## Background
Feed, food and building-material plants still empty pallets of filled paper sacks by hand, and their operators' backs suffer for it. Integrators who equip these filling and mixing stations want a floor-standing, hand-guided vacuum lifter for sacks. They assemble it on site, and every site has its own posts, pallets and hoppers to work around.

## Goals
- Lift filled paper sacks of 15 to 50 kg by their top face.
- Serve every point from 1.0 to 2.8 m from the machine's upright axis, all round.
- Carry the sack's top face from 200 to 1,900 mm above the floor.
- One person moves a full sack with at most 50 N at the handles. The machine stays where it is let go.
- The grip holds twice the rated load at the lowest vacuum at which lifting is allowed, as EN 13155 asks.
- A hanging sack cannot be released. Release takes both hands.
- If a sack is lost, the head moves no faster than 0.6 m/s.
- If the air supply fails, the sack reaches the floor within 10 s, still gripped.
- Filters and other wearing parts can be inspected or changed without taking the machine down.

## Constraints
- 60 machines a year; build cost under €9,000.
- Ceiling 3.8 m. Machine under 250 kg, the limit of the integrators' site hoist.
- Floor fixing: four M20 anchors on a 240 mm square.
- Compressed air at 6 to 7 bar through a G1/2 connection, at most 600 Nl/min.
- Indoors, in heavy dust. No electrical supply or electrical parts at the station.

# The design

## What hangs on the machine

The sack weighs 491 N. I allow 14.5 kg for the head, so the lift must hold 64.5 × 9.81 = 633 N. At full reach, 3.08 m, that is 1.95 kN m about the column. With the arms I estimate 3.4 kN m. This moment sizes the column, the slew joint and the inner arm.

## Lifting 2 m under a 3.8 m ceiling

| Option | At the brief's limits | Result |
|---|---|---|
| Suction tube that lifts and grips | 633 N at 25 kPa needs a Ø180 tube; a leaking sack loses lift and grip together | Rejected |
| Upright cylinder over the head | 1.9 m + 0.5 m head + 1.7 m cylinder = 4.1 m | Too tall |
| Cylinder in the arm, ropes 2:1 | 0.99 m cylinder + 0.85 m travel = 1.84 m, in a 1.59 m arm | Too long |
| Cylinder in the arm, ropes 4:1 | 0.64 m + 0.50 m = 1.14 m, even for 2 m of lift | Chosen |
| One straight jib with a trolley | sweeps its full length at every angle, through the site's posts | Rejected |
| Two-link jib | folds round obstacles | Chosen |

Lift and grip are therefore separate systems. An air cylinder to ISO 15552 should cost less than a purpose-built balancer, and the cost aim decides for it. Bore 80, with the usual 25 mm rod, would need 5.6 bar, too close to a 6 bar supply. Bore 100 with a 32 mm rod has 7,050 mm² on the rod side and needs 3.6 bar. The load regulator ends at 4 bar: 2,820 N, or 705 N at the head.

Two 5 mm ropes, 112 mm apart, share the load at 353 N each. Two ropes also keep the flange from turning. The sheaves have a pitch diameter of 100 mm, 20 times the rope.

The column's height follows from the head at its highest, with the cup's rim at 2,100 mm. The closed supply spiral takes 29 × 8.5 + 8 = 254.5 mm of the 256 mm between its lower end and the rope guide under the arm. That puts the column's top at 3,100 mm.

## Two joints moved by hand

The links are 1,700 and 1,381 mm. The elbow stops at ±150°, where the head is 855 mm from the column. Powered joints would add cost and give the operator nothing, so both are turned by hand, on preloaded tapered roller bearings.

- **Slew bearings:** 184 mm between centres, so each takes 3.4 / 0.184 = 18.5 kN.
- **Slew spindle:** 101 MPa at its Ø70 seat. The moment runs round it as the jib slews, so its shoulders have radii of 5 and 1 mm.
- **Inner arm:** 150 × 150 × 3 tube. At the hub's holes it sees about 110 MPa, with the hub's help ignored. A 6 mm wall would add some 46 kg to the two arms.
- **Column:** Ø194 × 6, about 30 MPa at the Ø70 hand hole near its top.
- **Staying put:** a sprung pad drags on a disc at each joint with 8 N m. Spring-applied calipers park the jib when the air is off.

## A head that turns without twisting its ropes

The empty head at its lowest lets the ropes resist with only about 142 N × 0.056² / 2.2 m = 0.2 N m. The swivel must drag less. It has ball bearings and two small O-rings, Ø12 and Ø6, squeezed 12%. Supply air runs down a core tube and the pilot signal up the bore round it.

The handlebar tilts through 60°, which moves the grips 184 mm in height. Friction washers hold it with an estimated 8 N m, so 41 N at the bar overcomes the friction. Raising the bar also takes its own weight, about 21 N: 62 N in all, over the brief's 50 N. The hinge nut must be eased to 5 N m, which makes 46 N and still holds the bar.

## Holding porous paper

The seal's bore is 192 mm. At 35 kPa it holds 0.035 × 28,950 = 1,013 N. A grid stops the paper short of the suction port. The ejector sits 160 mm behind the stem, where it balances the handlebar.

## Logic in air

Air rises through the column and the hollow slew spindle, and comes down through the elbow's. Rotary unions let the slew turn endlessly. An 8 mm spiral hose feeds the head, and a 6 mm spiral brings the load signal back.

- **Lost sack:** the cylinder's oil limiter is set to 125 mm/s, or 0.5 m/s at the head.
- **Lost supply:** a check valve shuts, and a 2 mm bleed empties the cylinder's 3.5 l at about 0.5 l/s, in 7 s. A 20 l receiver falling from 6 to 3.6 bar gives 48 Nl, which runs the 260 Nl/min ejector for 11 s.
- **Release:** two buttons ease off the lift. A guard blocks release while the cylinder holds over 1.3 bar, whether the sensing valve is on or off.

## Making sixty a year

No casting or moulding tool pays at this volume.

| Pieces | Material | Process, and what it asks |
|---|---|---|
| Column, foot | S235 | sawn tube, laser-cut plate, welded |
| Arms | S355 | sawn square tube; openings milled |
| Hubs | S355 | turned; seats bored after welding |
| Spindles, swivel shaft | 42CrMo4 | turned; the spindles' bearing seats ground |
| End plates, swivel housing | 6061-T6 | milled |
| Sheaves; shoes | acetal | turned; milled |
| Bell | 5052-H32 | spun, so it is round with an open mouth |
| Valve box, control cover | 5052-H32 | laser-cut and folded, with relieved corners |
| Stem, its plates | S235 | sawn, laser-cut, welded |
| Grid, dial plate | stainless 304 | laser-cut; the dial plate's foot folded |
| Cup seal | closed-cell foam | laser-cut, bonded |

Cylinder, valves, ejector, filter, unions, calipers, bearings and hoses are bought.

## Building and servicing it

1. Anchor the column and bolt on the slew spindle and its disc.
2. Lower on the inner arm, its hubs filled on the bench; close the slew.
3. Hang the outer arm, with its lift and valves fitted, and close the elbow.
4. Build the head on the bench, lead the ropes up through the spirals and reeve them through the roof hatch.
5. Set the pressures, throttles and drag pads.

The 850 × 110 mm hatch opens nearly the whole tackle. The filter bowl comes off by hand.

## Check against the brief

| Target | Verdict |
|---|---|
| 50 kg | Met statically: 705 N against 633 N. Only 11% is left for friction: each rope's four sheaves take about 5%, at 2% apiece, and the cylinder's share is to be tested. A 15 kg sack needs 1.6 bar, within the regulator's range |
| 1.0 to 2.8 m, all round | Met: 0.86 to 3.08 m, endless slew |
| 200 to 1,900 mm | Met: 100 to 2,100 mm |
| 50 N, stays put | To be tested; at full stretch the pads take 3 N at the slew and 6 N at the elbow. Raising a full sack, the sheaves take 33 N, so the cylinder's friction must stay under 17 N at the head, or 0.1 bar |
| Twice the load | Met by calculation. The grip needs 2 × 491 N / 28,950 mm² = 34 kPa; at 25 kPa it would hold 724 N, or only 1.5 times. So the sensing valve switches off at 38 kPa, within 3: at 35 kPa the grip still holds 1,013 N, or 2.06 times. Lifting starts at 48 kPa, or 51 at the most; whether the ejector reaches that on porous paper is to be tested |
| Release only when set down | To be tested. Once the sensing valve has switched off, it parts the guard from the two-hand valve's load line; a release stage that read this line would let both buttons drop a sack that is still sinking. The stage therefore reads the guard's side of the sensing valve, whose 1 mm vent lets the guard keep that line up. A 15 kg sack leaves 29.5 × 9.81 × 4 / 7,050 mm² = 0.16 MPa, or 1.6 bar, in the cylinder. The guard's valve takes 1 bar, and I allow 0.2 bar for its 2 mm orifice and the hoses. The 0.4 bar left keeps the stage shut, as it opens under 0.2. The guard ignores sacks under about 9 kg. When the supply fails, the whistle draws on the same line, which this sum leaves out: to be tested with the whistle sounding. While a heavy sack sinks, the guard also keeps the green indicator lit, so only the vacuum gauge shows the lost grip. This stays open: the sensing valve must switch the indicator's port separately from the load line, out of the guard's reach. Both hands: not assured, as the release buttons are 236 mm apart and ISO 13851 asks for 260 mm between them. They must move outward or be shielded |
| 0.6 m/s | To be tested; set to 0.5 |
| Down in 10 s, gripped | To be tested; 7 s and 11 s calculated |
| Wearing parts | **Partly missed.** Ropes, filter, cup seal and drag pads are within reach; the lower bearings and shaft seals of slew and elbow need the arm off. Question for the buyer: may these wait for an overhaul with the site hoist? |
| Ceiling 3.8 m | Met: 3.44 m |
| 250 kg | Estimated at 200 to 230 kg; to be weighed |
| Anchors, G1/2 | Met: four Ø22 holes on a 240 mm square; G1/2 port on the service unit |
| 600 Nl/min | Not yet shown: 260 for the ejector + 264 for the lift at 4 bar and full speed = 524, which leaves 76 for the receiver's refill after a stop. A one-way throttle between the receiver and its non-return valve is set to 50 and lets the reserve out freely. That makes 574, and leaves 26 for what the precision regulators bleed, to be summed from their data sheets; if it is more, the refill must be throttled further. The receiver takes over 2 min to fill, and no sack should be lifted before. Nothing in the model prevents that yet: the grip button must get its air through a valve that opens only once the receiver is full |
| Dust, no electricity | No electrical parts: met. Dust life to be tested |
| €9,000 | Not costed: parts and hours must be priced before release; served by the ISO 15552 cylinder, unpowered joints, and sawn and laser-cut steel |

Two trade-offs remain. The lift has no brake, so without air it sinks rather than holds: a porous sack cannot be gripped for long. And the closed spiral has only 1.5 mm to spare at the top: if the hose winds thicker, the ropes' studs must let the head down, by up to 10 mm.

design.py (build123d, millimetres) builds the pieces and their assembly, and ends with product, the parts list, where each made piece names the folder of its shop programs. Its other words: bodies: what moves as one, the first standing still; joins: how the copies of a body hold; joints: a tree, each at 0 in the pose drawn; stops: copies that meet at the end of a range; couples: gears, screws, belts and cables; springs: their two ends; cables: drawn only; order: each copy with the way it comes from, and how far; show: about six seconds of the product at work; stands: false if it is held, hung or bolted down; mounted: what a wall, door or bench holds; carries: the load of its use; yearly: how many are made in a year; spec: the ratings, loads, sizes and flows of such a product; drives: what moves each axis; tools: tool points with their payload. Part 1 of 5:

FILE: design.py
"""Column-mounted pneumatic twin-rope manipulator with a vacuum head for sacks of up to 50 kg.

The column carries a two-link jib. An air cylinder in the outer arm pulls two ropes, reeved 4:1, and so balances
the head, which swivels under its flange and is steered by a hinged handlebar. Air valves do all the logic.
"""

import math
from collections import namedtuple
from functools import cache

from build123d import *


# ---------------------------------------------------------------- threads and fasteners
Thread = namedtuple("Thread", "d pitch core clear")
M3, M4, M5 = Thread(3, 0.5, 2.5, 3.4), Thread(4, 0.7, 3.3, 4.5), Thread(5, 0.8, 4.2, 5.5)
M6, M8, M10 = Thread(6, 1, 5, 6.6), Thread(8, 1.25, 6.8, 9), Thread(10, 1.5, 8.5, 11)
M12, M16 = Thread(12, 1.75, 10.2, 13.5), Thread(16, 2, 14, 17.5)
M20X1, M20X15 = Thread(20, 1, 19, 20.5), Thread(20, 1.5, 18.5, 21)
M22X15, M30X15 = Thread(22, 1.5, 20.5, 22.5), Thread(30, 1.5, 28.5, 30.5)
M32X1, M40X1 = Thread(32, 1, 31, 32.5), Thread(40, 1, 39, 40.5)
M45X15, M65X2 = Thread(45, 1.5, 43.5, 46), Thread(65, 2, 63, 66)
G18, G14 = Thread(9.73, 0.907, 8.8, 10), Thread(13.16, 1.337, 11.8, 13.5)  # pipe threads to ISO 228
G38, G12 = Thread(16.66, 1.337, 15.25, 17), Thread(20.96, 1.814, 19, 21.5)
CAP_HEADS = {3: (5.5, 2.5), 4: (7, 3), 5: (8.5, 4), 6: (10, 5), 8: (13, 6), 10: (16, 8)}  # head, key
HEX_HEADS, SUNK_HEAD_D = {10: (16, 6.4), 12: (18, 7.5)}, 13.44  # across flats, height; the head of a countersunk M6
WASHERS = {6: (6.4, 12, 1.6), 8: (8.4, 16, 1.6), 10: (10.5, 20, 2)}  # bore, outside, thickness
LOCK_WASHERS = {4: (4.3, 7, 0.5), 6: (6.4, 10, 0.7)}  # ribbed and dished, under the heads of screws that clamp thin metal; drawn pressed flat
CLINCH = {4: (5.4, 7.9, 2), 6: (8.7, 11, 4)}  # self-clinching nuts: hole, body, height
STUD_HOLE = 8  # clears the collar of an M6 weld stud
BUTTON_HEADS = {3: (5.7, 1.65, 2), 4: (7.6, 2.2, 2.5), 5: (9.5, 2.75, 3), 6: (10.5, 3.3, 4), 8: (14, 4.4, 5)}
NUTS = {6: (10, 5.2), 8: (13, 6.8), 10: (16, 8.4), 20: (30, 10)}  # across flats, height
DRILL_POINT = 0.3  # height of a 118 degree point, in diameters
LEAD_IN, EDGE_BREAK = 0.5, 0.3
PRESS, SLIP = 0.04, 0.01  # interference and play of bearing seats
WELD_GAP = 0.3

# ---------------------------------------------------------------- axes and pose
INNER_REACH, OUTER_REACH = 1700, 1381
RIM_Z, RIM_LOW, RIM_HIGH = 1600, 100, 2100  # cup rim above the floor: as it stands, lowest, highest
FALLS = 4
STROKE = (RIM_HIGH - RIM_LOW) / FALLS
SWIVEL_ANGLE = 15
ELBOW_ANGLE, ELBOW_FOLD = 30, 150  # as it stands, and at either stop, where the head is 850 from the column
TILT_DOWN, TILT_UP = 5, 55
PAYLOAD_KG = 50

# ---------------------------------------------------------------- column
FOOT, FOOT_T, FOOT_HOLE, ANCHOR_PITCH, ANCHOR_HOLE = 300, 20, 170, 240, 22  # for four M20 floor anchors
COLUMN_D, COLUMN_WALL, COLUMN_TOP = 194, 6, 3100
COLUMN_CAP_D, COLUMN_CAP_T = 184, 15
COLUMN_L = COLUMN_TOP - FOOT_T - COLUMN_CAP_T
GUSSET_W, GUSSET_H, GUSSET_T, GUSSET_NOSE = 46, 180, 8, 12
SERVICE_Z, SERVICE_X, SERVICE_W, SERVICE_H, SERVICE_T, SERVICE_PITCH = 1500, 124, 80, 100, 4, 60
INLET_Z, INLET_D = 1700, 20
HAND_HOLE, HAND_HOLE_Z = 70, 3020  # to reach the fitting under the slew spindle

# ---------------------------------------------------------------- slew and elbow, heights from the spindle's seat
Pivot = namedtuple("Pivot", "bore outside hub flange circle screw screws seal seal_seat nut nut_d")
SLEW = Pivot(70, 100, 120, 150, 120, M12, 8, 80, 105, M65X2, 85)  # tapered roller bearings 32914
ELBOW = Pivot(50, 80, 100, 120, 96, M10, 6, 60, 85, M45X15, 65)  # tapered roller bearings 32010
PILOT_D, PILOT_H, SPINDLE_FLANGE_T, SPINDLE_TOP, PORT_DEPTH = 50, 8, 20, 269, 10
SLEW_ROOT_R, SLEW_SEAT_R = 5, 1  # at the flange and at the lower cone, whose corner takes no more: the jib's moment runs round this spindle
DISC_D, DISC_T, DISC_GAP = 250, 5, 0.5
HUB_Z, HUB_H, SEAL_T, TAPER_W, LOCKNUT_T = 40, 234, 10, 20, 12
LOW_TAPER_Z, TOP_TAPER_Z, CUP_SHOULDER, RELIEF_W, SEAL_LEAD_IN = 52, 236, 3, 4, 3
OUTLET_D, OUTLET_DEPTH, OUTLET_RISE = 8, ELBOW.flange / 2 - 3, 26  # the hose turns down between the arm and the sweeping caliper
HUB_TOP = HUB_Z + HUB_H
HUB_CAP_T, HUB_CAP_SPIGOT, HUB_CAP_HOLE, HUB_THREAD = 8, 4, 30, 12
UNION_PITCH, UNION_FLANGE_T, UNION_PORT_Z, UNION_H = 50, 6, 28, 48
UNION_FLOAT, UNION_PIN_HOLE, UNION_GASKET = 2, 11, (HUB_CAP_HOLE, 40, 3)  # a union floats on its rotor: two screw heads only stop it turning
HUB_CAP_TOP = HUB_TOP + HUB_CAP_T
UNION_Z = HUB_CAP_TOP + UNION_FLOAT
CALIPER_X, CALIPER_PITCH, CALIPER_EAR = 160, 84, 12
CALIPER_PAD, CALIPER_PAD_T = (60, 116), 10
DRAG_X, DRAG_LUG, DRAG_LUG_L, DRAG_GAP, DRAG_THREAD, DRAG_SCREW_L = 68, 25, 82, 3, 30, 30
DRAG_PAD_D, DRAG_PAD_L = M16.core - 0.2, 20
Spring = namedtuple("Spring", "wire outside coils free fitted")
DRAG_SPRING = Spring(2, 13.5, 12, 62, 40)  # 200 N, a drag of 8 Nm, twice what the lean of the loaded jib asks; the set screw adjusts it

# ---------------------------------------------------------------- arms
ARM, ARM_WALL, ARM_R = 150, 3, 6
ARM_IN = ARM - 2 * ARM_WALL
INNER_Z, INNER_OVERHANG, ARM_CAP_T = 155, 85, 3
INNER_CLIPS, OUTER_CLIPS, CLIP_STUD_OFF, CLIP_FOOT, CLIP_PITCH = (400, 850, 1300), (700, 1000, 1250), 15, 3, 14
ELBOW_PAD, ELBOW_PAD_T = (220, ARM), 12  # as wide as the arm, so that the side walls take the moment
STOP_POST_D, STOP_POST_WALL, STOP_POST_TOP, STOP_TONGUE_R = 30, 4, 120, 28
BUFFER_D, BUFFER_L, BUFFER_END = 40, 45, 5
STOP_POST_X = (ARM + BUFFER_D) / 2 / math.sin(math.radians(180 - ELBOW_FOLD))
# The outer arm's bore is raw, and may be 4 under size. Its seam lies in the -y wall, and an end plate bears on two of the other walls only.
PLUG_T, PLUG_SPIGOT, PLUG_PLAY, PLUG_LEAD_IN, PLUG_SCREW_IN, PLUG_SCREW_PITCH, PLUG_THREAD = 8, 17, 5, 1, 9, 50, 17
NOSE_POCKET, POCKET_R, TAIL_BORE = (110, 124), 10, 62
NOSE_X = 1415
HATCH, HATCH_X, HATCH_R = (850, 110), 955, 20  # over the whole tackle, to reeve and inspect the ropes
HATCH_LAP, HATCH_T, HATCH_SCREWS = 14, 1.5, 5

# ---------------------------------------------------------------- lift, along the outer arm from the elbow
CYLINDER_SQ, CYLINDER_BOLTS, CYLINDER_CAP, CYLINDER_BORE = 110, 89, 38, 100  # ISO 15552
CYLINDER_L, CYLINDER_BOSS, ROD_D, ROD_OUT, ROD_THREAD = 138 + STROKE, 55, 32, 51, 40
CYLINDER_X, LIMITER_D, LIMITER_L = -160, 60, 70
LIFT_SPEED, LIFT_BAR = 500, 4  # the oil limiter's setting at the head, and the end of the load regulator's range: 115% of the rated sack
TAIL_X = CYLINDER_X - PLUG_SPIGOT
LIFT_PORT_X, LIFT_PORT_HOLE = CYLINDER_X + CYLINDER_L - CYLINDER_CAP / 2, 28
CHECK_TAP_Z, CHECK_PORT_Z, CHECK_PORT_X, CHECK_H, THROTTLE_L = 33, 54, 22, 80, 36
PISTON_OUT = (RIM_HIGH - RIM_Z) / FALLS
ROD_SHOULDER_X = CYLINDER_X + CYLINDER_L + ROD_OUT + PISTON_OUT
BLOCK_SQ, BLOCK_REAR, BLOCK_FRONT, BLOCK_SCREWS, BLOCK_THREAD = 60, 57, 22, 46, 33
CARRIAGE_X = ROD_SHOULDER_X + NUTS[20][1] + BLOCK_REAR
SHOE_W, SHOE_TOP, SHOE_FOOT, SHOE_RUNNER, SHOE_ARCH = 130, 66, ARM_IN / 2 - 0.5, 22, 4  # only its two runners come near the tube
SHOE_T, SHOE_R, SHOE_HOLE, STEADY_HOLE = 12, 8, 38, CYLINDER_BOSS + 0.3
ROPE_D, ROPE_GAP, ROPE_HOLE, ANCHOR_GAP = 5, 112, 14, 52
SHEAVE_PITCH_D, SHEAVE_D, SHEAVE_LIP, SHEAVE_LIP_D, SHEAVE_BARB, GROOVE_FLARE = 100, 110, 1.5, 38, 0.3, 20
NOSE_AXLE_X = OUTER_REACH - SHEAVE_PITCH_D / 2
KEEPER_GAP, KEEPER_T, KEEPER_W, KEEPER_WING, KEEPER_SCREW_PITCH = 1.5, 3, 56, 24, 40  # the shoe, 2 behind the rims, is the carriage's third keeper
KEEPER_R, KEEPER_ANGLES = SHEAVE_D / 2 + KEEPER_GAP, (90, 0, -90)
BALL_6004, BALL_6005 = (20, 27, 42, 12), (25, 32, 47, 12)  # bore, between the rings, outside, width
AXLE_D, AXLE_PLAY, AXLE_HEAD_T, SPACER_D, SPACER_T, AXLE_THREAD = 20, 0.02, 4, 26, 4, 15
OUTER_BEARING_Y = ROPE_GAP / 2 - BALL_6004[3] / 2  # inboard faces of the bearings
INNER_BEARING_Y = OUTER_BEARING_Y - SPACER_T - BALL_6004[3]
STACK_Y = OUTER_BEARING_Y + BALL_6004[3]
WALL_SLEEVE_D, WALL_SLEEVE_END = 25, ARM / 2 + 2  # the nose axle clamps one wall and slides in the other, whatever the tube's width
ROPE_GUIDE, ROPE_GUIDE_T, ROPE_GUIDE_HOLE, ROPE_GUIDE_STUDS = (80, 150), 10, 11, (-26, 8)  # a rope's swaged end passes the holes
STUD_THREAD, STUD_L = 48, 100
ARM_POST_X, ARM_POST_Y, ARM_POST_TURN = 1315, 58, 30  # the eyes that the spirals hang from

# ---------------------------------------------------------------- valve box and air receiver on the outer arm
TRAY, TRAY_H, TRAY_T, TRAY_X, TRAY_Z, TRAY_OFF = (300, 200), 80, 2, 270, -60, 5
TRAY_STUDS = [(x, y) for x in (-125, 125) for y in (15, 80)]
CHECK_Y, MAIN_Y, SUPPLY_Y, PILOT_Y, TRAY_PORT_D, TRAY_PORT_Z = -45, -10, 42, 68, 16, 26  # where the tubes pass the end walls
TRAY_PORTS = [(1, MAIN_Y), (-1, MAIN_Y), (-1, CHECK_Y), (-1, PILOT_Y), (-1, SUPPLY_Y)]
LID_T, LID_LIP, LID_SCREW_X, LID_SCREW_Z = 1.5, 24, 110, 66
MANIFOLD, MANIFOLD_X, MANIFOLD_SCREWS = (60, 30, 36), 75, [(-24, -10), (24, -10)]
BOOSTER_X, BOOSTER_SQ, BOOSTER_FOOT, BOOSTER_PITCH, BOOSTER_PILOT_Z, BOOSTER_PILOT_TURN = -50, 50, 4, 64, 50, 225
BOX_VALVES_AT = {"shuttle": (-95, -78), "guard": (-60, 76), "monitor": (40, 76)}
NO_LOAD_X, NO_LOAD_GAUGE_X, NO_LOAD_Z, WHISTLE_Y = 10, 100, 34, 55  # regulator and gauge look down from the tray, so that the lid lifts clear
RECEIVER_D, RECEIVER_L, RECEIVER_X, RECEIVER_Z, RECEIVER_OFF = 206, 680, 215, -28, 12  # 20 litres
RECEIVER_STUDS, RECEIVER_FOOT_T, RECEIVER_BOSS, REFILL_THROTTLE_L = (720, 64), 3, 10, 30

# ---------------------------------------------------------------- air valves and their push-in ports: x, y and tube
VALVE, VALVE_PITCH, NIPPLE_H = (20, 60, 20), 52, 12
MANIFOLD_TAPS = {"no-load": (0, -1, 6), "receiver": (-12, 1, 8), "monitor": (12, 1, 4)}  # x, side and tube
PORTS = {
    "distributor": {"in": (0, 15, 8), "latch": (0, 2.5, 8), "grip": (-5, -9, 4), "right": (5, -9, 4), "left": (0, -17, 4)},
    "latch": {"in": (0, 15, 8), "out": (0, 2.5, 8), "set": (-5, -12, 4), "reset": (5, -12, 4)},
    "sensor": {"indicator": (-5, 12, 4), "vacuum gauge": (5, 12, 4), "out": (-5, 0, 4), "pressure gauge": (5, 0, 4), "vacuum": (-5, -12, 4), "in": (5, -12, 4), "guard": (0, -18.3, 4)},
    "two-hand": {"right": (-5, 12, 4), "reset": (5, 12, 4), "left": (-5, 0, 4), "blow-off": (5, 0, 4), "load out": (-5, -12, 4), "load in": (5, -12, 4), "guard": (0, -18.3, 4)},
    "shuttle": {"no-load": (0, -14, 6), "out": (0, 0, 6), "load": (0, 14, 6)},
    "guard": {"in": (0, 16, 6), "out": (0, 5, 6), "cylinder": (0, -6, 4), "alarm": (0, -16, 4)},
    "monitor": {"alarm": (0, 16, 4), "check valve": (0, 5, 4), "supply": (0, -6, 4), "whistle": (0, -16, 4)},
}
TRAY_NUTS = [*[(MANIFOLD_X + x, MAIN_Y + y) for x, y in MANIFOLD_SCREWS], *[(BOOSTER_X, MAIN_Y + side * BOOSTER_PITCH / 2) for side in (-1, 1)],
             *[(x + side * VALVE_PITCH / 2, y) for x, y in BOX_VALVES_AT.values() for side in (-1, 1)]]

# ---------------------------------------------------------------- hanger, heights from the cup's rim
FLANGE, FLANGE_CORNER, FLANGE_T, FLANGE_Z = (184, 100), (22, 30), 10, 517
FLANGE_TOP = FLANGE_Z + FLANGE_T
POST_X, POST_Y, POST_TURN, POST_EYE_Z, POST_THREAD = 53, -34, -35, 16, 10
COIL_GUIDE_D, COIL_GUIDE_H, COIL_GUIDE_THREAD = 32, 80, 20
COIL_GUIDE_Z = FLANGE_TOP + 2 * NUTS[10][1]
Spiral = namedtuple("Spiral", "tube outside closed_pitch turns closed_turns bottom hand")
SUPPLY_SPIRAL = Spiral(8, 72, 8.5, 29, 11, 572, -1)
PILOT_SPIRAL = Spiral(6, 58, 7, 36, 13, 566, 1)  # both are wound as slanted half circles
COUPLING_L, COUPLING_NUT = 28, 9

# ---------------------------------------------------------------- swivel
SHAFT_HEAD_D, SHAFT_HEAD_T, SHAFT_PORT_Z, SHAFT_SCREW_R, SHAFT_TURN, NECK_D = 58, 20, 7.5, 22.5, 125, 34
SHAFT_TOP, SHAFT_END, SHAFT_SHOULDER_D, LAND_PLAY = FLANGE_TOP + SHAFT_HEAD_T, 447, 31, 0.15
SWIVEL_PLATE, SWIVEL_PLATE_Y, SWIVEL_PLATE_R, SWIVEL_PLATE_T, SWIVEL_BOLTS = (96, 120), 12, 5, 6, (74, 56)
SWIVEL_CAP_T, SWIVEL_CAP_HOLE = 4, 38
HOUSING_SQ, HOUSING_R, HOUSING_TOP, HOUSING_Z, HOUSING_SCREWS, HOUSING_THREAD = 58, 8, 496, 407, 42, 16
# Supply air runs down a core tube, and the pilot pressure up the bore round it. The two seals are small and lightly squeezed,
# so that with its shielded bearings the swivel drags under 0.1 Nm; the ropes hold the flange with 0.2 Nm at the least.
SPIGOT_D, SPIGOT_END, SHAFT_BORE, SHAFT_BORE_TOP = 12, 435, 9, 522
CORE_D, CORE_WALL, CORE_END, CORE_TOP, CORE_SEAT = 6, 0.8, 419, 535, 6.05  # the seat is two diameters long
PASSAGE_PLUG_L, PASSAGE_PLUG_HEAD, PASSAGE_THREAD, PASSAGE_DEPTH = 6, (14, 2.5), 7.5, 10
AIR_HOLE, AIR_SLANT, PILOT_HOLE, PILOT_SLANT, PILOT_ENTRY = 5, 5, 3, 30, 2.5
ORING_CORD, ORING_GLAND, ORING_GROOVE, ORING_PLAY = 1.5, 1.325, 2, 0.2  # squeezed 12%
ORINGS = ((SPIGOT_D, 440), (CORE_D, 424))  # bore and height
SWIVEL_SLEEVE_D, SWIVEL_SLEEVE_TOP, SWIVEL_SLEEVE_FLAT, SWIVEL_SLEEVE_PLAY, SWIVEL_FLOORS = 44, 446, 20, 0.05, (429, 412)
SUPPLY_PORT_Z, PILOT_PORT_Z, PORT_RISE, PORT_SLOT, PORT_SLOT_TOP = 415, 432, 18, 14.5, 441
THRUST, THRUST_TOP, THRUST_SPACER_T, HOUSING_THROAT = (20, 35, 10), 478, 2, 26  # thrust ball bearing 51104
LOW_BALL_Z = THRUST_TOP - THRUST[2] - THRUST_SPACER_T - BALL_6004[3]
SWIVEL_NUT_D, SWIVEL_NUT_T, G18_DEPTH = 32, 6, 8

# ---------------------------------------------------------------- cup, ejector and stem
SEAL_D, SEAL_BORE, SEAL_H, SEAL_RING_T = 228, 192, 12, 3  # closed-cell foam under a flat ring: the least working vacuum presses it with 0.09 MPa
BELL_D, BELL_TOP, BELL_T, BELL_R, BELL_ANGLE, BELL_SKIRT = 210, 58, 3, 6, 22, 19
BELL_RIM = SEAL_H + SEAL_RING_T
CUP_CIRCLE, SUCTION_Y, SUCTION_D, SUCTION_LOBE, CUP_TAP_X = 70, 62, 25, 20, -68
GASKET_T, GASKET_GAP, BONDED_SEAL = 2.5, WASHERS[8][2], (8.7, 14, 1)  # four washers in the foam gasket stop it at 36% squeeze
BACKING_D, BACKING_T, BACKING_LOBE, GRID_CIRCLE = 92, 8, 16, 128
GRID_D, GRID_T, GRID_HOLE, GRID_RINGS, GRID_SPACER = 180, 3, 14, ((22, 6), (44, 12), (76, 18)), 16
GRID_Z = BELL_TOP - BELL_T - BACKING_T - GRID_SPACER - GRID_T
STEM_FOOT_W, STEM_FOOT_T, STEM_FOOT_Z = 98, 6, BELL_TOP + GASKET_GAP
STEM_SQ, STEM_WALL, STEM_R, STEM_HEAD_T, VENT_D = 30, 3, 5, 8, 8
STEM_Z, STEM_TOP = STEM_FOOT_Z + STEM_FOOT_T, HOUSING_Z - STEM_HEAD_T
EJECTOR, EJECTOR_CAP_T, EJECTOR_SCREWS = (210, 58, 50), 14, (72, 42)
EJECTOR_Y = 160  # so far back it balances the handlebar, and the cup hangs level
SILENCER_X, SILENCER_W, SILENCER_H = (-105, 128), 28, 21
FILTER_D, FILTER_FOOT, FILTER_BASE_H, FILTER_H, FILTER_STUB_IN = 72, (84, 54, 6), 42, 92, 14
FILTER_RING, EJECTOR_RING, RING_GROOVE = (30, 2), (24, 2), (2.7, 1.6)  # the O-rings under the filter and round its stub are squeezed 20%

# ---------------------------------------------------------------- control box
COVER_W, COVER_FRONT, COVER_BACK, COVER_TOP, COVER_BOTTOM, COVER_T = 90, -75, 18, 445, 232, 1.5
CREASE_X, WING_ANGLE, WING_Z, SLIT, NOTCH, CORNER_GAP = 26, 35, (246, 436), 2, 7, 0.5
FLAP_END, FLAP_ANGLE, FLAP_R, FLAP_TAPER, FLAP_SLOT_Y = 10, 16, 6, 12, -60
COVER_SCREWS = [(-50, 425), (-40, 381), (-50, 254), (-10, 230)]
PANEL_X, INDICATOR_Z, PANEL_PITCH, LEGEND, LEGEND_T = -9.5, 396, 57.5, 42, 1
VACUUM_GAUGE_Z, PRESSURE_GAUGE_Z = INDICATOR_Z - PANEL_PITCH, INDICATOR_Z - 2 * PANEL_PITCH
Gauge = namedtuple("Gauge", "bezel window height thread")
VACUUM_GAUGE, PRESSURE_GAUGE = Gauge(47, 40, 8, M40X1), Gauge(39, 31, 3.5, M32X1)
SET_MARKERS = (145, 162)  # on the vacuum gauge's bezel
BRACKET_T, BRACKET_Z, BRACKET_FRONT, BRACKET_TOP, BRACKET_STUDS = 3, (244, 385), -62, 436, (270, 360)
VALVES_AT = {"distributor": (-26, 347), "latch": (26, 347), "sensor": (-26, 281), "two-hand": (26, 281)}
SLEEVE_D, SLEEVE_X, SLEEVE_DROP = 15, 27, 10  # the two sleeves hang in clips under the bracket

# ---------------------------------------------------------------- handlebar
HINGE_Y, HINGE_Z, HINGE_W, HINGE_R, HINGE_DROP = -34, 189, 60, 14, 34
PIN_D, PIN_PLAY, PIN_HEAD_D, PIN_HEAD_T, PIN_FLATS, PIN_THREAD, BUSH_D, BUSH_L = 16, 0.04, 24, 4, 21, 17, 18, 15
STOP_D, STOP_R, STOP_L, FRICTION_D, FRICTION_T = 8, 24, 70, 28, 1.5
DISC_SPRING, DISC_SPRING_FREE, DISC_SPRING_T = (10.2, 28, 1), 1.9, 1.25  # it gives 1 kN: the hinge holds 8 Nm, twice the bar's weight, and 40 N tilt it
CHEEK_T, CHEEK_END_R, CHEEK_X = 5, 17, HINGE_W / 2 + FRICTION_T
BAR_Y, BAR_Z, BAR_D, BAR_WALL, SPAN = -175, 55, 25, 1.5, 500
GRIP_D, GRIP_L, GRIP_END, GRIP_RIBS, TIE_X, BUNDLE_D = 32, 112, 3, 22, 70, 9
HAND_VALVE_X, HAND_VALVE, BUTTON_Z, BUTTON_TRAVEL = 118, (22, 37, 17), 5.5, 2
HAND_VALVE_FRONT, HAND_VALVE_SCREWS, VALVE_LUG_T = -10, [(-7, 20), (7, 20)], 3
DIAL_Z, DIAL_PLATE_W, DIAL_PLATE_T, DIAL_BEND_Z, LEAN, LEAN_L, LEAN_TIP = 130, 100, 4, 74, 25, 62, 34
DIAL_SCREWS, DIAL_LUG_W, DIAL_LUG_T, DIAL_LUG_FROM = (-20, -54), 22, 8, -10
DIAL_Y = BAR_Y - (BAR_D / 2 + DIAL_LUG_T + DIAL_PLATE_T + (DIAL_BEND_Z - BAR_Z) * math.sin(math.radians(LEAN))) / math.cos(math.radians(LEAN))
DIAL_D, DIAL_T, DIAL_SWEEP, DIAL_TICKS, TICK_R, TICK_L, ENGRAVED = 98, 1, 300, 21, 46, (7, 4), 0.3
DIAL_PIN_R, DIAL_PIN_ANGLE = 34, 107
COLLAR_D, COLLAR_T, COLLAR_KEY_R, COLLAR_KEY_D = 60, 7, 16, 4
KNOB_D, KNOB_T, KNOB_NOTCH_R, KNOB_NOTCH_AT, POINTER_L, KNOB_EDGE, KNOB_ANGLE = 50, 20, 9, 27.5, 42, 1.5, 245
SPINDLE_D, SPINDLE_FLAT, KNOB_GAP, KNOB_SCREW_Z = 6, 0.5, 0.5, 7
SELECTOR_X, SELECTOR_Z, SELECTOR_PLATE, SELECTOR_PLATE_T, SELECTOR_BOSS_D = -74, 105, 49, 3, 80

# ---------------------------------------------------------------- the sack: height, left, right, half depth, fullness, pleat
SACK_ROWS = [
    (0, -109, 111, 108, 2, 0), (-25, -166, 139, 118, 2, 5), (-50, -224, 180, 128, 2.1, 7), (-75, -268, 219, 138, 2.2, 8),
    (-100, -289, 256, 147, 2.4, 8), (-125, -297, 290, 155, 2.6, 7), (-150, -302, 332, 162, 2.8, 6), (-175, -307, 350, 167, 2.9, 5),
    (-200, -311, 353, 170, 3, 3), (-225, -310, 354, 170, 3.1, 2), (-250, -292, 353, 165, 3, 1), (-272, -226, 346, 151, 2.7, 0),
    (-292, -140, 304, 118, 2.3, 0), (-306, -30, 210, 55, 2, 0),
]
SACK_POINTS, SACK_PLEATS = 60, 15


# ================================================================ helpers
def polar(radius, angle):
    return radius * math.cos(math.radians(angle)), radius * math.sin(math.radians(angle))


def ring_of(diameter, count, start=0):
    return [polar(diameter / 2, start + 360 * k / count) for k in range(count)]


def corners(width, depth):
    return [(x * width / 2, y * depth / 2) for x in (-1, 1) for y in (-1, 1)]


def aim(point, way, x_way=None):
    """The place at point whose z looks along way."""
    return Location(Plane(point, x_dir=x_way, z_dir=way))


def chamfered(outline):
    """Corners (diameter, z) of a turned outline; a third number chamfers that corner."""
    points = []
    for before, corner, after in zip(outline[-1:] + outline[:-1], outline, outline[1:] + outline[:1]):
        if len(corner) == 2:
            points.append(corner)
            continue
        for other in (before, after):
            share = corner[2] / math.hypot((other[0] - corner[0]) / 2, other[1] - corner[1])
            points.append((corner[0] + (other[0] - corner[0]) * share, corner[1] + (other[1] - corner[1]) * share))
    return points


def half_section(outline):
    """The sketch that is revolved about z into a turned outline."""
    with BuildSketch(Plane.XZ) as section:
        Polygon(*[(d / 2, z) for d, z in chamfered(outline)], align=None)
    return section.sketch


def near(vertices, points):
    return [v for v in vertices if any((Vector(v) - Vector(*p)).length < 0.01 for p in points)]


def strip(path, thickness, *radii):
    """Section of folded sheet: path runs round the outside of its bends, with the metal on its left."""
    outer = [Vector(*p) for p in path]
    lefts = [(b - a).normalized().rotate(Axis.Z, 90) for a, b in zip(outer, outer[1:])]
    inner = [p + (m + n) * (thickness / (1 + m.dot(n))) for p, m, n in zip(outer, [lefts[0], *lefts], [*lefts, lefts[-1]])]
    with BuildSketch() as section:
        Polygon(*outer, *reversed(inner), align=None)
        for outside, inside, radius in zip(outer[1:], inner[1:], radii):
            fillet(near(section.vertices(), [outside]), radius + thickness)
            fillet(near(section.vertices(), [inside]), radius)
    return section.sketch


def belt(circles):
    """The outline that a belt takes round circles (x, y, radius), counter-clockwise."""
    leaves = [math.degrees(math.atan2(b[1] - a[1], b[0] - a[0]) - math.acos((a[2] - b[2]) / math.dist(a[:2], b[:2])))
              for a, b in zip(circles, circles[1:] + circles[:1])]
    with BuildSketch() as outline:
        with BuildLine():
            arcs = [CenterArc((x, y), r, start, (end - start) % 360) for (x, y, r), start, end in zip(circles, leaves[-1:] + leaves, leaves)]
            for a, b in zip(arcs, arcs[1:] + arcs[:1]):
                Line(a @ 1, b @ 0)
        make_face()
    return outline.sketch


def drilled(d, depth):
    """A hole that ends in the drill's point, down from each current location."""
    with BuildPart() as tool:
        revolve(half_section([(0, 0), (d, 0), (d, -depth), (0, -depth - DRILL_POINT * d)]), Axis.Z)
    add(tool.part, mode=Mode.SUBTRACT)


def sunk(d, depth):
    """A flat-bottomed bore, down from each current location."""
    Cylinder(d / 2, depth, align=(Align.CENTER, Align.CENTER, Align.MAX), mode=Mode.SUBTRACT)


def tapped(thread, depth):
    """A blind thread, drilled three pitches deeper."""
    drilled(thread.core, depth + 3 * thread.pitch)
    sunk(thread.d, depth)


def rod(d, start, end, mode=Mode.ADD):
    way = Vector(end) - Vector(start)
    with Locations(aim(start, way)):
        Cylinder(d / 2, way.length, align=(Align.CENTER, Align.CENTER, Align.MIN), mode=mode)


def block(xs, ys, zs, mode=Mode.ADD):
    with Locations((xs[0], ys[0], zs[0])):
        Box(xs[1] - xs[0], ys[1] - ys[0], zs[1] - zs[0], align=Align.MIN, mode=mode)


def hexagon(across_flats, low, high, mode=Mode.ADD):
    with BuildSketch(Plane.XY.offset(low)) as outline:
        RegularPolygon(across_flats / 2, 6, major_radius=False)
    extrude(outline.sketch, high - low, mode=mode)


def both(size):
    return -size / 2, size / 2


@cache
def make_ring(bore, outside, height):
    with BuildPart() as ring:
        with BuildSketch():
            Circle(outside / 2)
            Circle(bore / 2, mode=Mode.SUBTRACT)
        extrude(amount=height)
    return ring.part


# ================================================================ column
def make_foot():
    with BuildPart() as foot:
        with BuildSketch():
            RectangleRounded(FOOT, FOOT, 15)
            Circle(FOOT_HOLE / 2, mode=Mode.SUBTRACT)
            with GridLocations(ANCHOR_PITCH, ANCHOR_PITCH, 2, 2):
                Circle(ANCHOR_HOLE / 2, mode=Mode.SUBTRACT)
        extrude(amount=FOOT_T)
    return foot.part


@cache
def make_gusset():
    nose = GUSSET_NOSE  # the heel is cut back as far, to clear the column's weld
    with BuildPart() as gusset:
        with BuildSketch():
            Polygon((nose, 0), (GUSSET_W, 0), (GUSSET_W, nose), (nose, GUSSET_H), (0, GUSSET_H), (0, nose), align=None)
        extrude(amount=GUSSET_T)
    return gusset.part


def make_column():
    with BuildPart() as column:
        with BuildSketch():
            Circle(COLUMN_D / 2)
            Circle(COLUMN_D / 2 - COLUMN_WALL, mode=Mode.SUBTRACT)
        extrude(amount=COLUMN_L)
        for d, z in ((INLET_D, INLET_Z), (HAND_HOLE, HAND_HOLE_Z)):
            with Locations(aim((COLUMN_D / 2, 0, z - FOOT_T), (1, 0, 0))):
                sunk(d, 3 * COLUMN_WALL)
    return column.part


def make_column_cap():
    with BuildPart() as cap:
        with BuildSketch():
            Circle(COLUMN_CAP_D / 2)
            Circle(PILOT_D / 2 + 0.1, mode=Mode.SUBTRACT)
        extrude(amount=COLUMN_CAP_T)
        with PolarLocations(SLEW.circle / 2, SLEW.screws):
            Hole(SLEW.screw.d / 2)
    return cap.part


def make_service_bracket():
    toe = math.sqrt((COLUMN_D / 2) ** 2 - (SERVICE_W / 2 - SERVICE_T) ** 2) - SERVICE_X
    with BuildPart() as bracket:
        extrude(strip([(toe, -SERVICE_W / 2), (0, -SERVICE_W / 2), (0, SERVICE_W / 2), (toe, SERVICE_W / 2)], SERVICE_T, SERVICE_T, SERVICE_T), SERVICE_H / 2, both=True)
        with Locations(Plane.YZ), GridLocations(0, SERVICE_PITCH, 1, 2):
            Hole(M6.clear / 2)
    return bracket.part


# ================================================================ slew and elbow
def spindle_seats(pivot):
    """Diameter, from and to. Both cones slide on: the lower one comes with the hub, and the upper one sets the preload."""
    return [(pivot.bore - SLIP, LOW_TAPER_Z, LOW_TAPER_Z + TAPER_W + 2), (pivot.bore - SLIP, TOP_TAPER_Z - 2, TOP_TAPER_Z + TAPER_W - RELIEF_W - 1)]


def spindle_outline(pivot):
    (seat, shoulder, _), (_, _, end) = spindle_seats(pivot)
    return [(0, -PILOT_H), (PILOT_D - 0.2, -PILOT_H, 1), (PILOT_D - 0.2, 0), (pivot.flange, 0, 1), (pivot.flange, SPINDLE_FLANGE_T, 1),
            (pivot.seal, SPINDLE_FLANGE_T), (pivot.seal, shoulder - SEAL_LEAD_IN), (pivot.seal - 2, shoulder), (seat, shoulder), (seat, end, 1),
            (pivot.nut.d, end), (pivot.nut.d, SPINDLE_TOP, 1.5), (0, SPINDLE_TOP)]


def spindle_fillets(pivot):
    """Diameter, z and radius of each rounded shoulder."""
    (seat, shoulder, _), _ = spindle_seats(pivot)
    return [(pivot.seal, SPINDLE_FLANGE_T, SLEW_ROOT_R), (seat, shoulder, SLEW_SEAT_R)] if pivot is SLEW else []


def spindle_waist(pivot):
    """Diameter, from and to, of the relief between the seats."""
    (_, _, low), (_, high, _) = spindle_seats(pivot)
    return pivot.bore - 1, low, high


def spindle_relief(pivot):
    """Root diameter, from and to, of the groove that ends the locknut's thread."""
    top = TOP_TAPER_Z + TAPER_W - 1
    return pivot.nut.d - 3, top - RELIEF_W, top


def groove(root, low, high, outside):
    revolve(half_section([(root, low), (outside, low), (outside, high), (root, high)]), Axis.Z, mode=Mode.SUBTRACT)


def make_spindle(pivot):
    with BuildPart() as spindle:
        revolve(half_section(spindle_outline(pivot)), Axis.Z)
        for _, z, radius in spindle_fillets(pivot):
            fillet(spindle.edges().filter_by(GeomType.CIRCLE).filter_by_position(Axis.Z, z, z).sort_by(SortBy.RADIUS)[0], radius)
        groove(*spindle_waist(pivot), pivot.bore)
        groove(*spindle_relief(pivot), pivot.nut.d)
        Hole(G38.core / 2)  # the air runs through the middle
        with Locations((0, 0, SPINDLE_TOP), aim((0, 0, -PILOT_H), (0, 0, -1))):
            sunk(G38.d, PORT_DEPTH + 2)
        with PolarLocations(pivot.circle / 2, pivot.screws):
            Hole(pivot.screw.clear / 2)
        if pivot is ELBOW:
            with Locations(aim((0, pivot.flange / 2, SPINDLE_FLANGE_T / 2), (0, 1, 0))):
                tapped(G14, PORT_DEPTH + 2)
                drilled(OUTLET_D, OUTLET_DEPTH)
    return spindle.part


def make_slew_spindle():
    return make_spindle(SLEW)


def make_elbow_spindle():
    return make_spindle(ELBOW)


def make_brake_disc(pivot, root_r=0):
    """Its bore clears the radius at the root of the spindle's flange."""
    with BuildPart() as disc:
        with BuildSketch():
            Circle(DISC_D / 2)
            Circle(pivot.seal / 2 + root_r + DISC_GAP, mode=Mode.SUBTRACT)
            with PolarLocations(pivot.circle / 2, pivot.screws):
                Circle(pivot.screw.clear / 2, mode=Mode.SUBTRACT)
        extrude(amount=DISC_T)
    return disc.part


def make_slew_disc():
    return make_brake_disc(SLEW, SLEW_ROOT_R)


def make_elbow_disc():
    return make_brake_disc(ELBOW)


def hub_waist(pivot):
    return pivot.outside - 2 * CUP_SHOULDER


def hub_seats(pivot):
    """Diameter, from and to, of the bores that the cups are pressed into."""
    return [(pivot.outside - PRESS, SEAL_T, LOW_TAPER_Z + TAPER_W - HUB_Z), (pivot.outside - PRESS, TOP_TAPER_Z - HUB_Z, HUB_H)]


def hub_outline(pivot):
    """The seal is pressed against a shoulder of its own, behind the lower cup and cone."""
    (seat, mouth, low), (_, high, _) = hub_seats(pivot)
    waist, seal = hub_waist(pivot), pivot.seal_seat - PRESS
    return [(seal, 0, 1), (pivot.hub, 0, 1), (pivot.hub, HUB_H, 1), (seat, HUB_H, 1), (seat, high), (waist, high), (waist, low), (seat, low), (seat, mouth, LEAD_IN), (seal, mouth)]


def cap_circle(pivot):
    return (pivot.outside + pivot.hub) / 2


def make_hub(pivot):
    with BuildPart() as hub:
        revolve(half_section(hub_outline(pivot)), Axis.Z)
        with Locations((0, 0, HUB_H)), PolarLocations(cap_circle(pivot) / 2, 4, 45):
            tapped(M5, HUB_THREAD)
    return hub.part


def make_slew_hub():
    return make_hub(SLEW)


def make_elbow_hub():
    return make_hub(ELBOW)


def hub_cap_outline(pivot):
    spigot = pivot.outside - 0.2
    return [(HUB_CAP_HOLE, -HUB_CAP_SPIGOT), (spigot, -HUB_CAP_SPIGOT, LEAD_IN), (spigot, 0), (pivot.hub, 0), (pivot.hub, HUB_CAP_T, 1), (HUB_CAP_HOLE, HUB_CAP_T, LEAD_IN)]


def make_hub_cap(pivot):
    with BuildPart() as cap:
        revolve(half_section(hub_cap_outline(pivot)), Axis.Z)
        with PolarLocations(cap_circle(pivot) / 2, 4, 45):
            Hole(M5.clear / 2)
        with GridLocations(0, UNION_PITCH, 1, 2):
            Hole(M5.d / 2)
    return cap.part


def make_slew_cap():
    return make_hub_cap(SLEW)


def make_elbow_cap():
    return make_hub_cap(ELBOW)


def make_union_gasket():
    """Self-adhesive foam, drawn free: it is squeezed 33% between the cap and the floating union."""
    return make_ring(*UNION_GASKET)


@cache
def make_drag_lug():
    """Guides the pad and its spring; the set screw goes in at the top."""
    with BuildPart() as lug:
        with BuildSketch():
            Rectangle(DRAG_LUG, DRAG_LUG)
        extrude(amount=DRAG_LUG_L)
        Hole(M16.core / 2)
        with Locations((0, 0, DRAG_LUG_L)):
            sunk(M16.d, DRAG_THREAD)
    return lug.part


DRAG_PAD_OUTLINE = [(0, 0), (DRAG_PAD_D, 0), (DRAG_PAD_D, DRAG_PAD_L, LEAD_IN), (0, DRAG_PAD_L)]


@cache
def make_drag_pad():
    with BuildPart() as pad:
        revolve(half_section(DRAG_PAD_OUTLINE), Axis.Z)
    return pad.part


def make_drag_spring():
    return make_ring(DRAG_SPRING.outside - 2 * DRAG_SPRING.wire, DRAG_SPRING.outside, DRAG_SPRING.fitted)


# ================================================================ arms
def square_tube(side, wall, radius):
    with BuildSketch() as section:
        RectangleRounded(side, side, radius)
        RectangleRounded(side - 2 * wall, side - 2 * wall, radius - wall, mode=Mode.SUBTRACT)
    return section.sketch


def make_inner_arm():
    with BuildPart() as arm:
        with BuildSketch(Plane.YZ.offset(-INNER_OVERHANG)):
            add(square_tube(ARM, ARM_WALL, ARM_R))
        extrude(amount=INNER_REACH + 2 * INNER_OVERHANG)
        for x, pivot in ((0, SLEW), (INNER_REACH, ELBOW)):
            with Locations((x, 0, 0)):
                Hole((pivot.hub + WELD_GAP) / 2)
    return arm.part


@cache
def make_arm_cap():
    with BuildPart() as cap:
        with BuildSketch():
            RectangleRounded(ARM - ARM_WALL, ARM - ARM_WALL, ARM_R - ARM_WALL / 2)
            with Locations((0, 12 - ARM / 2)):
                Circle(5 / 2, mode=Mode.SUBTRACT)  # vent and drain
        extrude(amount=ARM_CAP_T)
    return cap.part


@cache
def make_caliper_pad():
    with BuildPart() as pad:
        with BuildSketch():
            RectangleRounded(*CALIPER_PAD, 6)
        extrude(amount=CALIPER_PAD_T)
        with GridLocations(0, CALIPER_PITCH, 1, 2):
            Hole(M8.d / 2)
    return pad.part


PLUG_SCREWS = [  # tail and nose: two screws in the +y wall, and two in the floor or the roof
    aim((x, *point), (0, *outward)) for x, level in ((TAIL_X + PLUG_SCREW_IN, -1), (NOSE_X - PLUG_SCREW_IN, 1))
    for point, outward in (*[((ARM / 2, z), (1, 0)) for z in both(PLUG_SCREW_PITCH)], *[((y, level * ARM / 2), (0, level)) for y in both(PLUG_SCREW_PITCH)])]
KEEPER_BOLTS = [(NOSE_AXLE_X + x, z) for x, z in (polar(KEEPER_R + M8.d / 2, angle) for angle in KEEPER_ANGLES)]
HATCH_HOLES = [(HATCH[0] * (k / (HATCH_SCREWS - 1) - 0.5), y) for y in both(HATCH[1] + HATCH_LAP) for k in range(HATCH_SCREWS)]


def make_outer_arm():
    with BuildPart() as arm:
        with BuildSketch(Plane.YZ.offset(TAIL_X)):
            add(square_tube(ARM, ARM_WALL, ARM_R))
        extrude(amount=NOSE_X - TAIL_X)
        with BuildSketch(Plane.XY.offset(ARM / 2)), Locations((HATCH_X, 0)):
            RectangleRounded(*HATCH, HATCH_R)
        extrude(amount=-ARM_WALL, mode=Mode.SUBTRACT)
        with Locations((HATCH_X, 0, ARM / 2)), Locations(HATCH_HOLES):
            sunk(M4.d, ARM_WALL)
        with Locations(Plane.XZ):
            with Locations((NOSE_AXLE_X, 0)):
                Hole(AXLE_D / 2)
            with Locations(KEEPER_BOLTS):
                Hole(M8.clear / 2)
        with Locations(PLUG_SCREWS):
            sunk(M6.clear, ARM_WALL)
        with Locations(aim((NOSE_AXLE_X, -ARM / 2, 0), (0, -1, 0))):
            sunk(WALL_SLEEVE_D, ARM_WALL)
        floor_holes = [(LIFT_PORT_HOLE, [(LIFT_PORT_X, 0)]), (ROPE_HOLE, [(OUTER_REACH, y) for y in both(ROPE_GAP)]), (M6.clear, [(ARM_POST_X, y) for y in both(2 * ARM_POST_Y)])]
        for d, points in floor_holes:
            with Locations([aim((x, y, -ARM / 2), (0, 0, -1)) for x, y in points]):
                sunk(d, ARM_WALL)
    return arm.part


def make_hatch_cover():
    with BuildPart() as cover:
        with BuildSketch():
            RectangleRounded(*[side + 2 * HATCH_LAP for side in HATCH], 6)
            with Locations(HATCH_HOLES):
                Circle(M4.clear / 2, mode=Mode.SUBTRACT)
        extrude(amount=HATCH_T)
    return cover.part


def make_elbow_pad():
    """Its tongue carries the stop post."""
    corner = 15
    x, y = [side / 2 - corner for side in ELBOW_PAD]
    with BuildPart() as pad:
        with BuildSketch():
            add(belt([(-x, -y, corner), (x, -y, corner), (STOP_POST_X, 0, STOP_TONGUE_R), (x, y, corner), (-x, y, corner)]))
            Circle(PILOT_D / 2 + 0.1, mode=Mode.SUBTRACT)
            with Locations((STOP_POST_X, 0)):
                Circle((STOP_POST_D + WELD_GAP) / 2, mode=Mode.SUBTRACT)
        extrude(amount=ELBOW_PAD_T)
        with PolarLocations(ELBOW.circle / 2, ELBOW.screws):
            Hole(ELBOW.screw.d / 2)
    return pad.part


def make_stop_post():
    """Stands in the elbow pad, and meets either side of the inner arm."""
    return make_ring(STOP_POST_D - 2 * STOP_POST_WALL, STOP_POST_D, ELBOW_PAD_T + STOP_POST_TOP)


def make_end_plate(walls, holes, hollow, floor):
    """Closes the outer arm. The spigot stands on z = 0, where the plate bears on the tube's end, and is set over toward the two walls that it is screwed to."""
    side, level = walls
    with BuildPart() as plate:
        with BuildSketch():
            RectangleRounded(ARM, ARM, ARM_R)
        extrude(amount=-PLUG_T)
        with BuildSketch(), Locations((side * PLUG_PLAY / 2, level * PLUG_PLAY / 2)):
            RectangleRounded(ARM_IN - PLUG_PLAY, ARM_IN - PLUG_PLAY, ARM_R)
        extrude(amount=PLUG_SPIGOT)
        chamfer(plate.faces().sort_by(Axis.Z)[-1].edges(), PLUG_LEAD_IN)
        with BuildSketch(Plane.XY.offset(floor)):
            add(hollow)
        extrude(amount=PLUG_SPIGOT - floor, mode=Mode.SUBTRACT)
        with Locations(holes):
            Hole(M10.clear / 2)
        for across in both(PLUG_SCREW_PITCH):
            with Locations(aim((side * ARM_IN / 2, across, PLUG_SCREW_IN), (side, 0, 0)), aim((across, level * ARM_IN / 2, PLUG_SCREW_IN), (0, level, 0))):
                tapped(M6, PLUG_THREAD)
    return plate.part


TAIL_HOLES, NOSE_HOLES = corners(CYLINDER_BOLTS, CYLINDER_BOLTS), [(x, -SHEAVE_PITCH_D / 2) for x in both(ANCHOR_GAP)]


def make_tail_plate():
    """The cylinder's speed limiter stands out through its bore."""
    return make_end_plate((1, -1), TAIL_HOLES, Circle(TAIL_BORE / 2), -PLUG_T)


def make_nose_plate():
    return make_end_plate((-1, 1), NOSE_HOLES, RectangleRounded(*NOSE_POCKET, POCKET_R), 0)


# ================================================================ lift
def make_shoe(hole, screw, pitch):
    with BuildPart() as shoe:
        with BuildSketch():
            with Locations((0, SHOE_TOP)):
                RectangleRounded(SHOE_W, SHOE_TOP + SHOE_FOOT, SHOE_R, align=(Align.CENTER, Align.MAX))
            with Locations((0, SHOE_ARCH - SHOE_FOOT)):
                RectangleRounded(SHOE_W - 2 * SHOE_RUNNER, 3 * SHOE_R, SHOE_R, align=(Align.CENTER, Align.MAX), mode=Mode.SUBTRACT)
        extrude(amount=SHOE_T)
        chamfer(shoe.faces().sort_by(Axis.Z)[-1].edges(), PLUG_LEAD_IN)
        Hole(hole / 2)
        with GridLocations(pitch, pitch, 2, 2):
            Hole(screw.clear / 2)
    return shoe.part


def make_cylinder_steady():
    return make_shoe(STEADY_HOLE, M10, CYLINDER_BOLTS)


def make_carriage_shoe():
    """Its hole passes over the rod nut: unscrewed, it slides back and lets in a spanner, or the ropes."""
    return make_shoe(SHOE_HOLE, M6, BLOCK_SCREWS)


def make_carriage_block():
    with BuildPart() as carriage:
        with BuildSketch(Plane.YZ.offset(-BLOCK_REAR)):
            Rectangle(BLOCK_SQ, BLOCK_SQ)
        extrude(amount=BLOCK_REAR + BLOCK_FRONT)
        with Locations(Plane.XZ):
            Hole(AXLE_D / 2)
        with Locations(aim((-BLOCK_REAR, 0, 0), (-1, 0, 0))):
            tapped(M20X15, BLOCK_THREAD)  # ISO 15552 rod end
            with GridLocations(BLOCK_SCREWS, BLOCK_SCREWS, 2, 2):
                tapped(M6, 15)
        with Locations([aim((BLOCK_FRONT, 0, z), (1, 0, 0)) for z in both(KEEPER_SCREW_PITCH)]):
            tapped(M6, 12)
    return carriage.part


def make_rope_keeper():
    """About the carriage's axle. Its web is screwed to the block's front, and its wings lie over and under the four sheaves."""
    front, top = BLOCK_FRONT + KEEPER_T, KEEPER_R + KEEPER_T
    with BuildPart() as keeper:
        with BuildSketch(Plane.XZ):
            add(strip([(0, -top), (front, -top), (front, top), (0, top)], KEEPER_T, KEEPER_T, KEEPER_T))
        extrude(amount=KEEPER_W / 2, both=True)
        with BuildSketch(Plane.XY.offset(KEEPER_R), Plane.XY.offset(-top)):
            RectangleRounded(KEEPER_WING, SHOE_W, 4)
        extrude(amount=KEEPER_T)
        with Locations(Plane.YZ), GridLocations(0, KEEPER_SCREW_PITCH, 1, 2):
            Hole(M6.clear / 2)
    return keeper.part


def axle_outline(grip):
    """The head bears on z = 0; the shank ends short of the grip, so that the screw clamps the stack."""
    shank, end = AXLE_D - AXLE_PLAY, grip - 0.3
    return [(0, -AXLE_HEAD_T), (SPACER_D, -AXLE_HEAD_T, LEAD_IN), (SPACER_D, 0), (shank, 0), (shank, end, 1), (0, end)]


def make_axle(grip):
    with BuildPart() as axle:
        revolve(half_section(axle_outline(grip)), Axis.Z)
        with Locations(axle.faces().sort_by(Axis.Z)[-1]):
            tapped(M6, AXLE_THREAD)
    return axle.part


def make_carriage_axle():
    return make_axle(2 * STACK_Y)


def make_nose_axle():
    return make_axle(ARM / 2 + WALL_SLEEVE_END)


def bush_outline(bore, outside, height, edge=EDGE_BREAK):
    return [(bore, 0), (outside, 0), (outside, height, edge), (bore, height, edge)]


@cache
def make_bush(*sizes):
    with BuildPart() as bush:
        revolve(half_section(bush_outline(*sizes)), Axis.Z)
    return bush.part


SPACER_BORE = AXLE_D + 0.2
AXLE_WASHER_OUTLINE = [(M6.clear, 0), (SPACER_D, 0), (SPACER_D, AXLE_HEAD_T, EDGE_BREAK), (M6.clear, AXLE_HEAD_T, (SUNK_HEAD_D - M6.clear) / 2)]
SHORT_SPACER = (SPACER_BORE, SPACER_D, SPACER_T)
END_SPACER = (SPACER_BORE, SPACER_D, ARM_IN / 2 - STACK_Y)
WALL_SLEEVE = (SPACER_BORE, WALL_SLEEVE_D - 0.1, WALL_SLEEVE_END - STACK_Y)
MIDDLE_SPACER = (SPACER_BORE, SPACER_D, 2 * INNER_BEARING_Y)
THRUST_SPACER = (SPACER_BORE, SPACER_D, THRUST_SPACER_T)


@cache
def make_axle_washer():
    """Countersunk, so that the carriage passes well clear of the tube's wall."""
    with BuildPart() as washer:
        revolve(half_section(AXLE_WASHER_OUTLINE), Axis.Z)
    return washer.part


def make_short_spacer():
    return make_bush(*SHORT_SPACER)


def make_end_spacer():
    return make_bush(*END_SPACER)


def make_wall_sleeve():
    return make_bush(*WALL_SLEEVE)


def make_middle_spacer():
    return make_bush(*MIDDLE_SPACER)


def make_thrust_spacer():
    return make_bush(*THRUST_SPACER)


COIL_GUIDE_OUTLINE = [(M10.d, 0), (COIL_GUIDE_D, 0), (COIL_GUIDE_D, COIL_GUIDE_H, 2), (M10.clear, COIL_GUIDE_H),
                      (M10.clear, COIL_GUIDE_THREAD + DRILL_POINT), (M10.d, COIL_GUIDE_THREAD)]


@cache
def make_coil_guide():
    """Screws on the rope's stud and keeps the spiral's lowest turns round it."""
    with BuildPart() as guide:
        revolve(half_section(COIL_GUIDE_OUTLINE), Axis.Z)
    return guide.part

SHEAVE_SEAT, SHEAVE_MOUTH, ROPE_GROOVE = BALL_6004[2] - 0.1, BALL_6004[2] - 2 * SHEAVE_BARB, ROPE_D + 1
SHEAVE_TOP, SHEAVE_MIDDLE = BALL_6004[3] + SHEAVE_LIP, BALL_6004[3] / 2
SHEAVE_OUTLINE = [(SHEAVE_MOUTH, -SHEAVE_LIP, 0.8), (SHEAVE_D, -SHEAVE_LIP, LEAD_IN), (SHEAVE_D, SHEAVE_TOP), (SHEAVE_LIP_D, SHEAVE_TOP),
                  (SHEAVE_LIP_D, BALL_6004[3]), (SHEAVE_MOUTH, BALL_6004[3])]


@cache
def make_sheave():
    """Its bearing stands on z = 0, pressed in past a barb and against a lip. The groove flares, as the rope leads in up to 4 degrees askew."""
    centre = (SHEAVE_PITCH_D - ROPE_D + ROPE_GROOVE) / 2
    with BuildPart() as sheave:
        revolve(half_section(SHEAVE_OUTLINE), Axis.Z)
        with Locations((0, 0, BALL_6004[3])):
            sunk(SHEAVE_SEAT, BALL_6004[3])
        with BuildSketch(Plane.XZ):
            add(belt([(centre + out, SHEAVE_MIDDLE, ROPE_GROOVE / 2 + polar(out, GROOVE_FLARE)[1]) for out in (0, 2 * ROPE_GROOVE)]))
        revolve(axis=Axis.Z, mode=Mode.SUBTRACT)
    return sheave.part


def make_rope_guide():
    with BuildPart() as guide:
        with BuildSketch():
            RectangleRounded(*ROPE_GUIDE, 10)
        extrude(amount=ROPE_GUIDE_T)
        with GridLocations(0, ROPE_GAP, 1, 2):
            Hole(ROPE_GUIDE_HOLE / 2)
        with Locations([(x, 0) for x in ROPE_GUIDE_STUDS]):
            Hole(STUD_HOLE / 2)
    return guide.part


def channel(width, height, thickness):
    return strip([(-width / 2, height), (-width / 2, 0), (width / 2, 0), (width / 2, height)], thickness, thickness, thickness)


def make_valve_box():
    length, width = TRAY
    relief = 3 * TRAY_T
    with BuildPart() as tray:
        with BuildSketch(Plane.XZ):
            add(channel(length, TRAY_H, TRAY_T))
        extrude(amount=width / 2 - relief, both=True)
        with BuildSketch(Plane.YZ):
            add(channel(width, TRAY_H - LID_T, TRAY_T))
        extrude(amount=length / 2 - relief, both=True)
        with Locations(TRAY_STUDS):
            Hole(STUD_HOLE / 2)
        with Locations(TRAY_NUTS):
            Hole(CLINCH[4][0] / 2)
        with Locations([aim((end * length / 2, y, TRAY_PORT_Z), (end, 0, 0)) for end, y in TRAY_PORTS]):
            sunk(TRAY_PORT_D, TRAY_T)
        with Locations(aim((length / 2, WHISTLE_Y, TRAY_PORT_Z), (1, 0, 0))):
            sunk(M12.clear, TRAY_T)
        for x, thread in ((NO_LOAD_X, M30X15), (NO_LOAD_GAUGE_X, PRESSURE_GAUGE.thread)):
            with Locations(aim((x, -width / 2, NO_LOAD_Z), (0, -1, 0))):
                sunk(thread.clear, TRAY_T)
        with Locations(Plane.XZ), Locations((-LID_SCREW_X, LID_SCREW_Z), (LID_SCREW_X, LID_SCREW_Z)):
            Hole(CLINCH[4][0] / 2)
    return tray.part
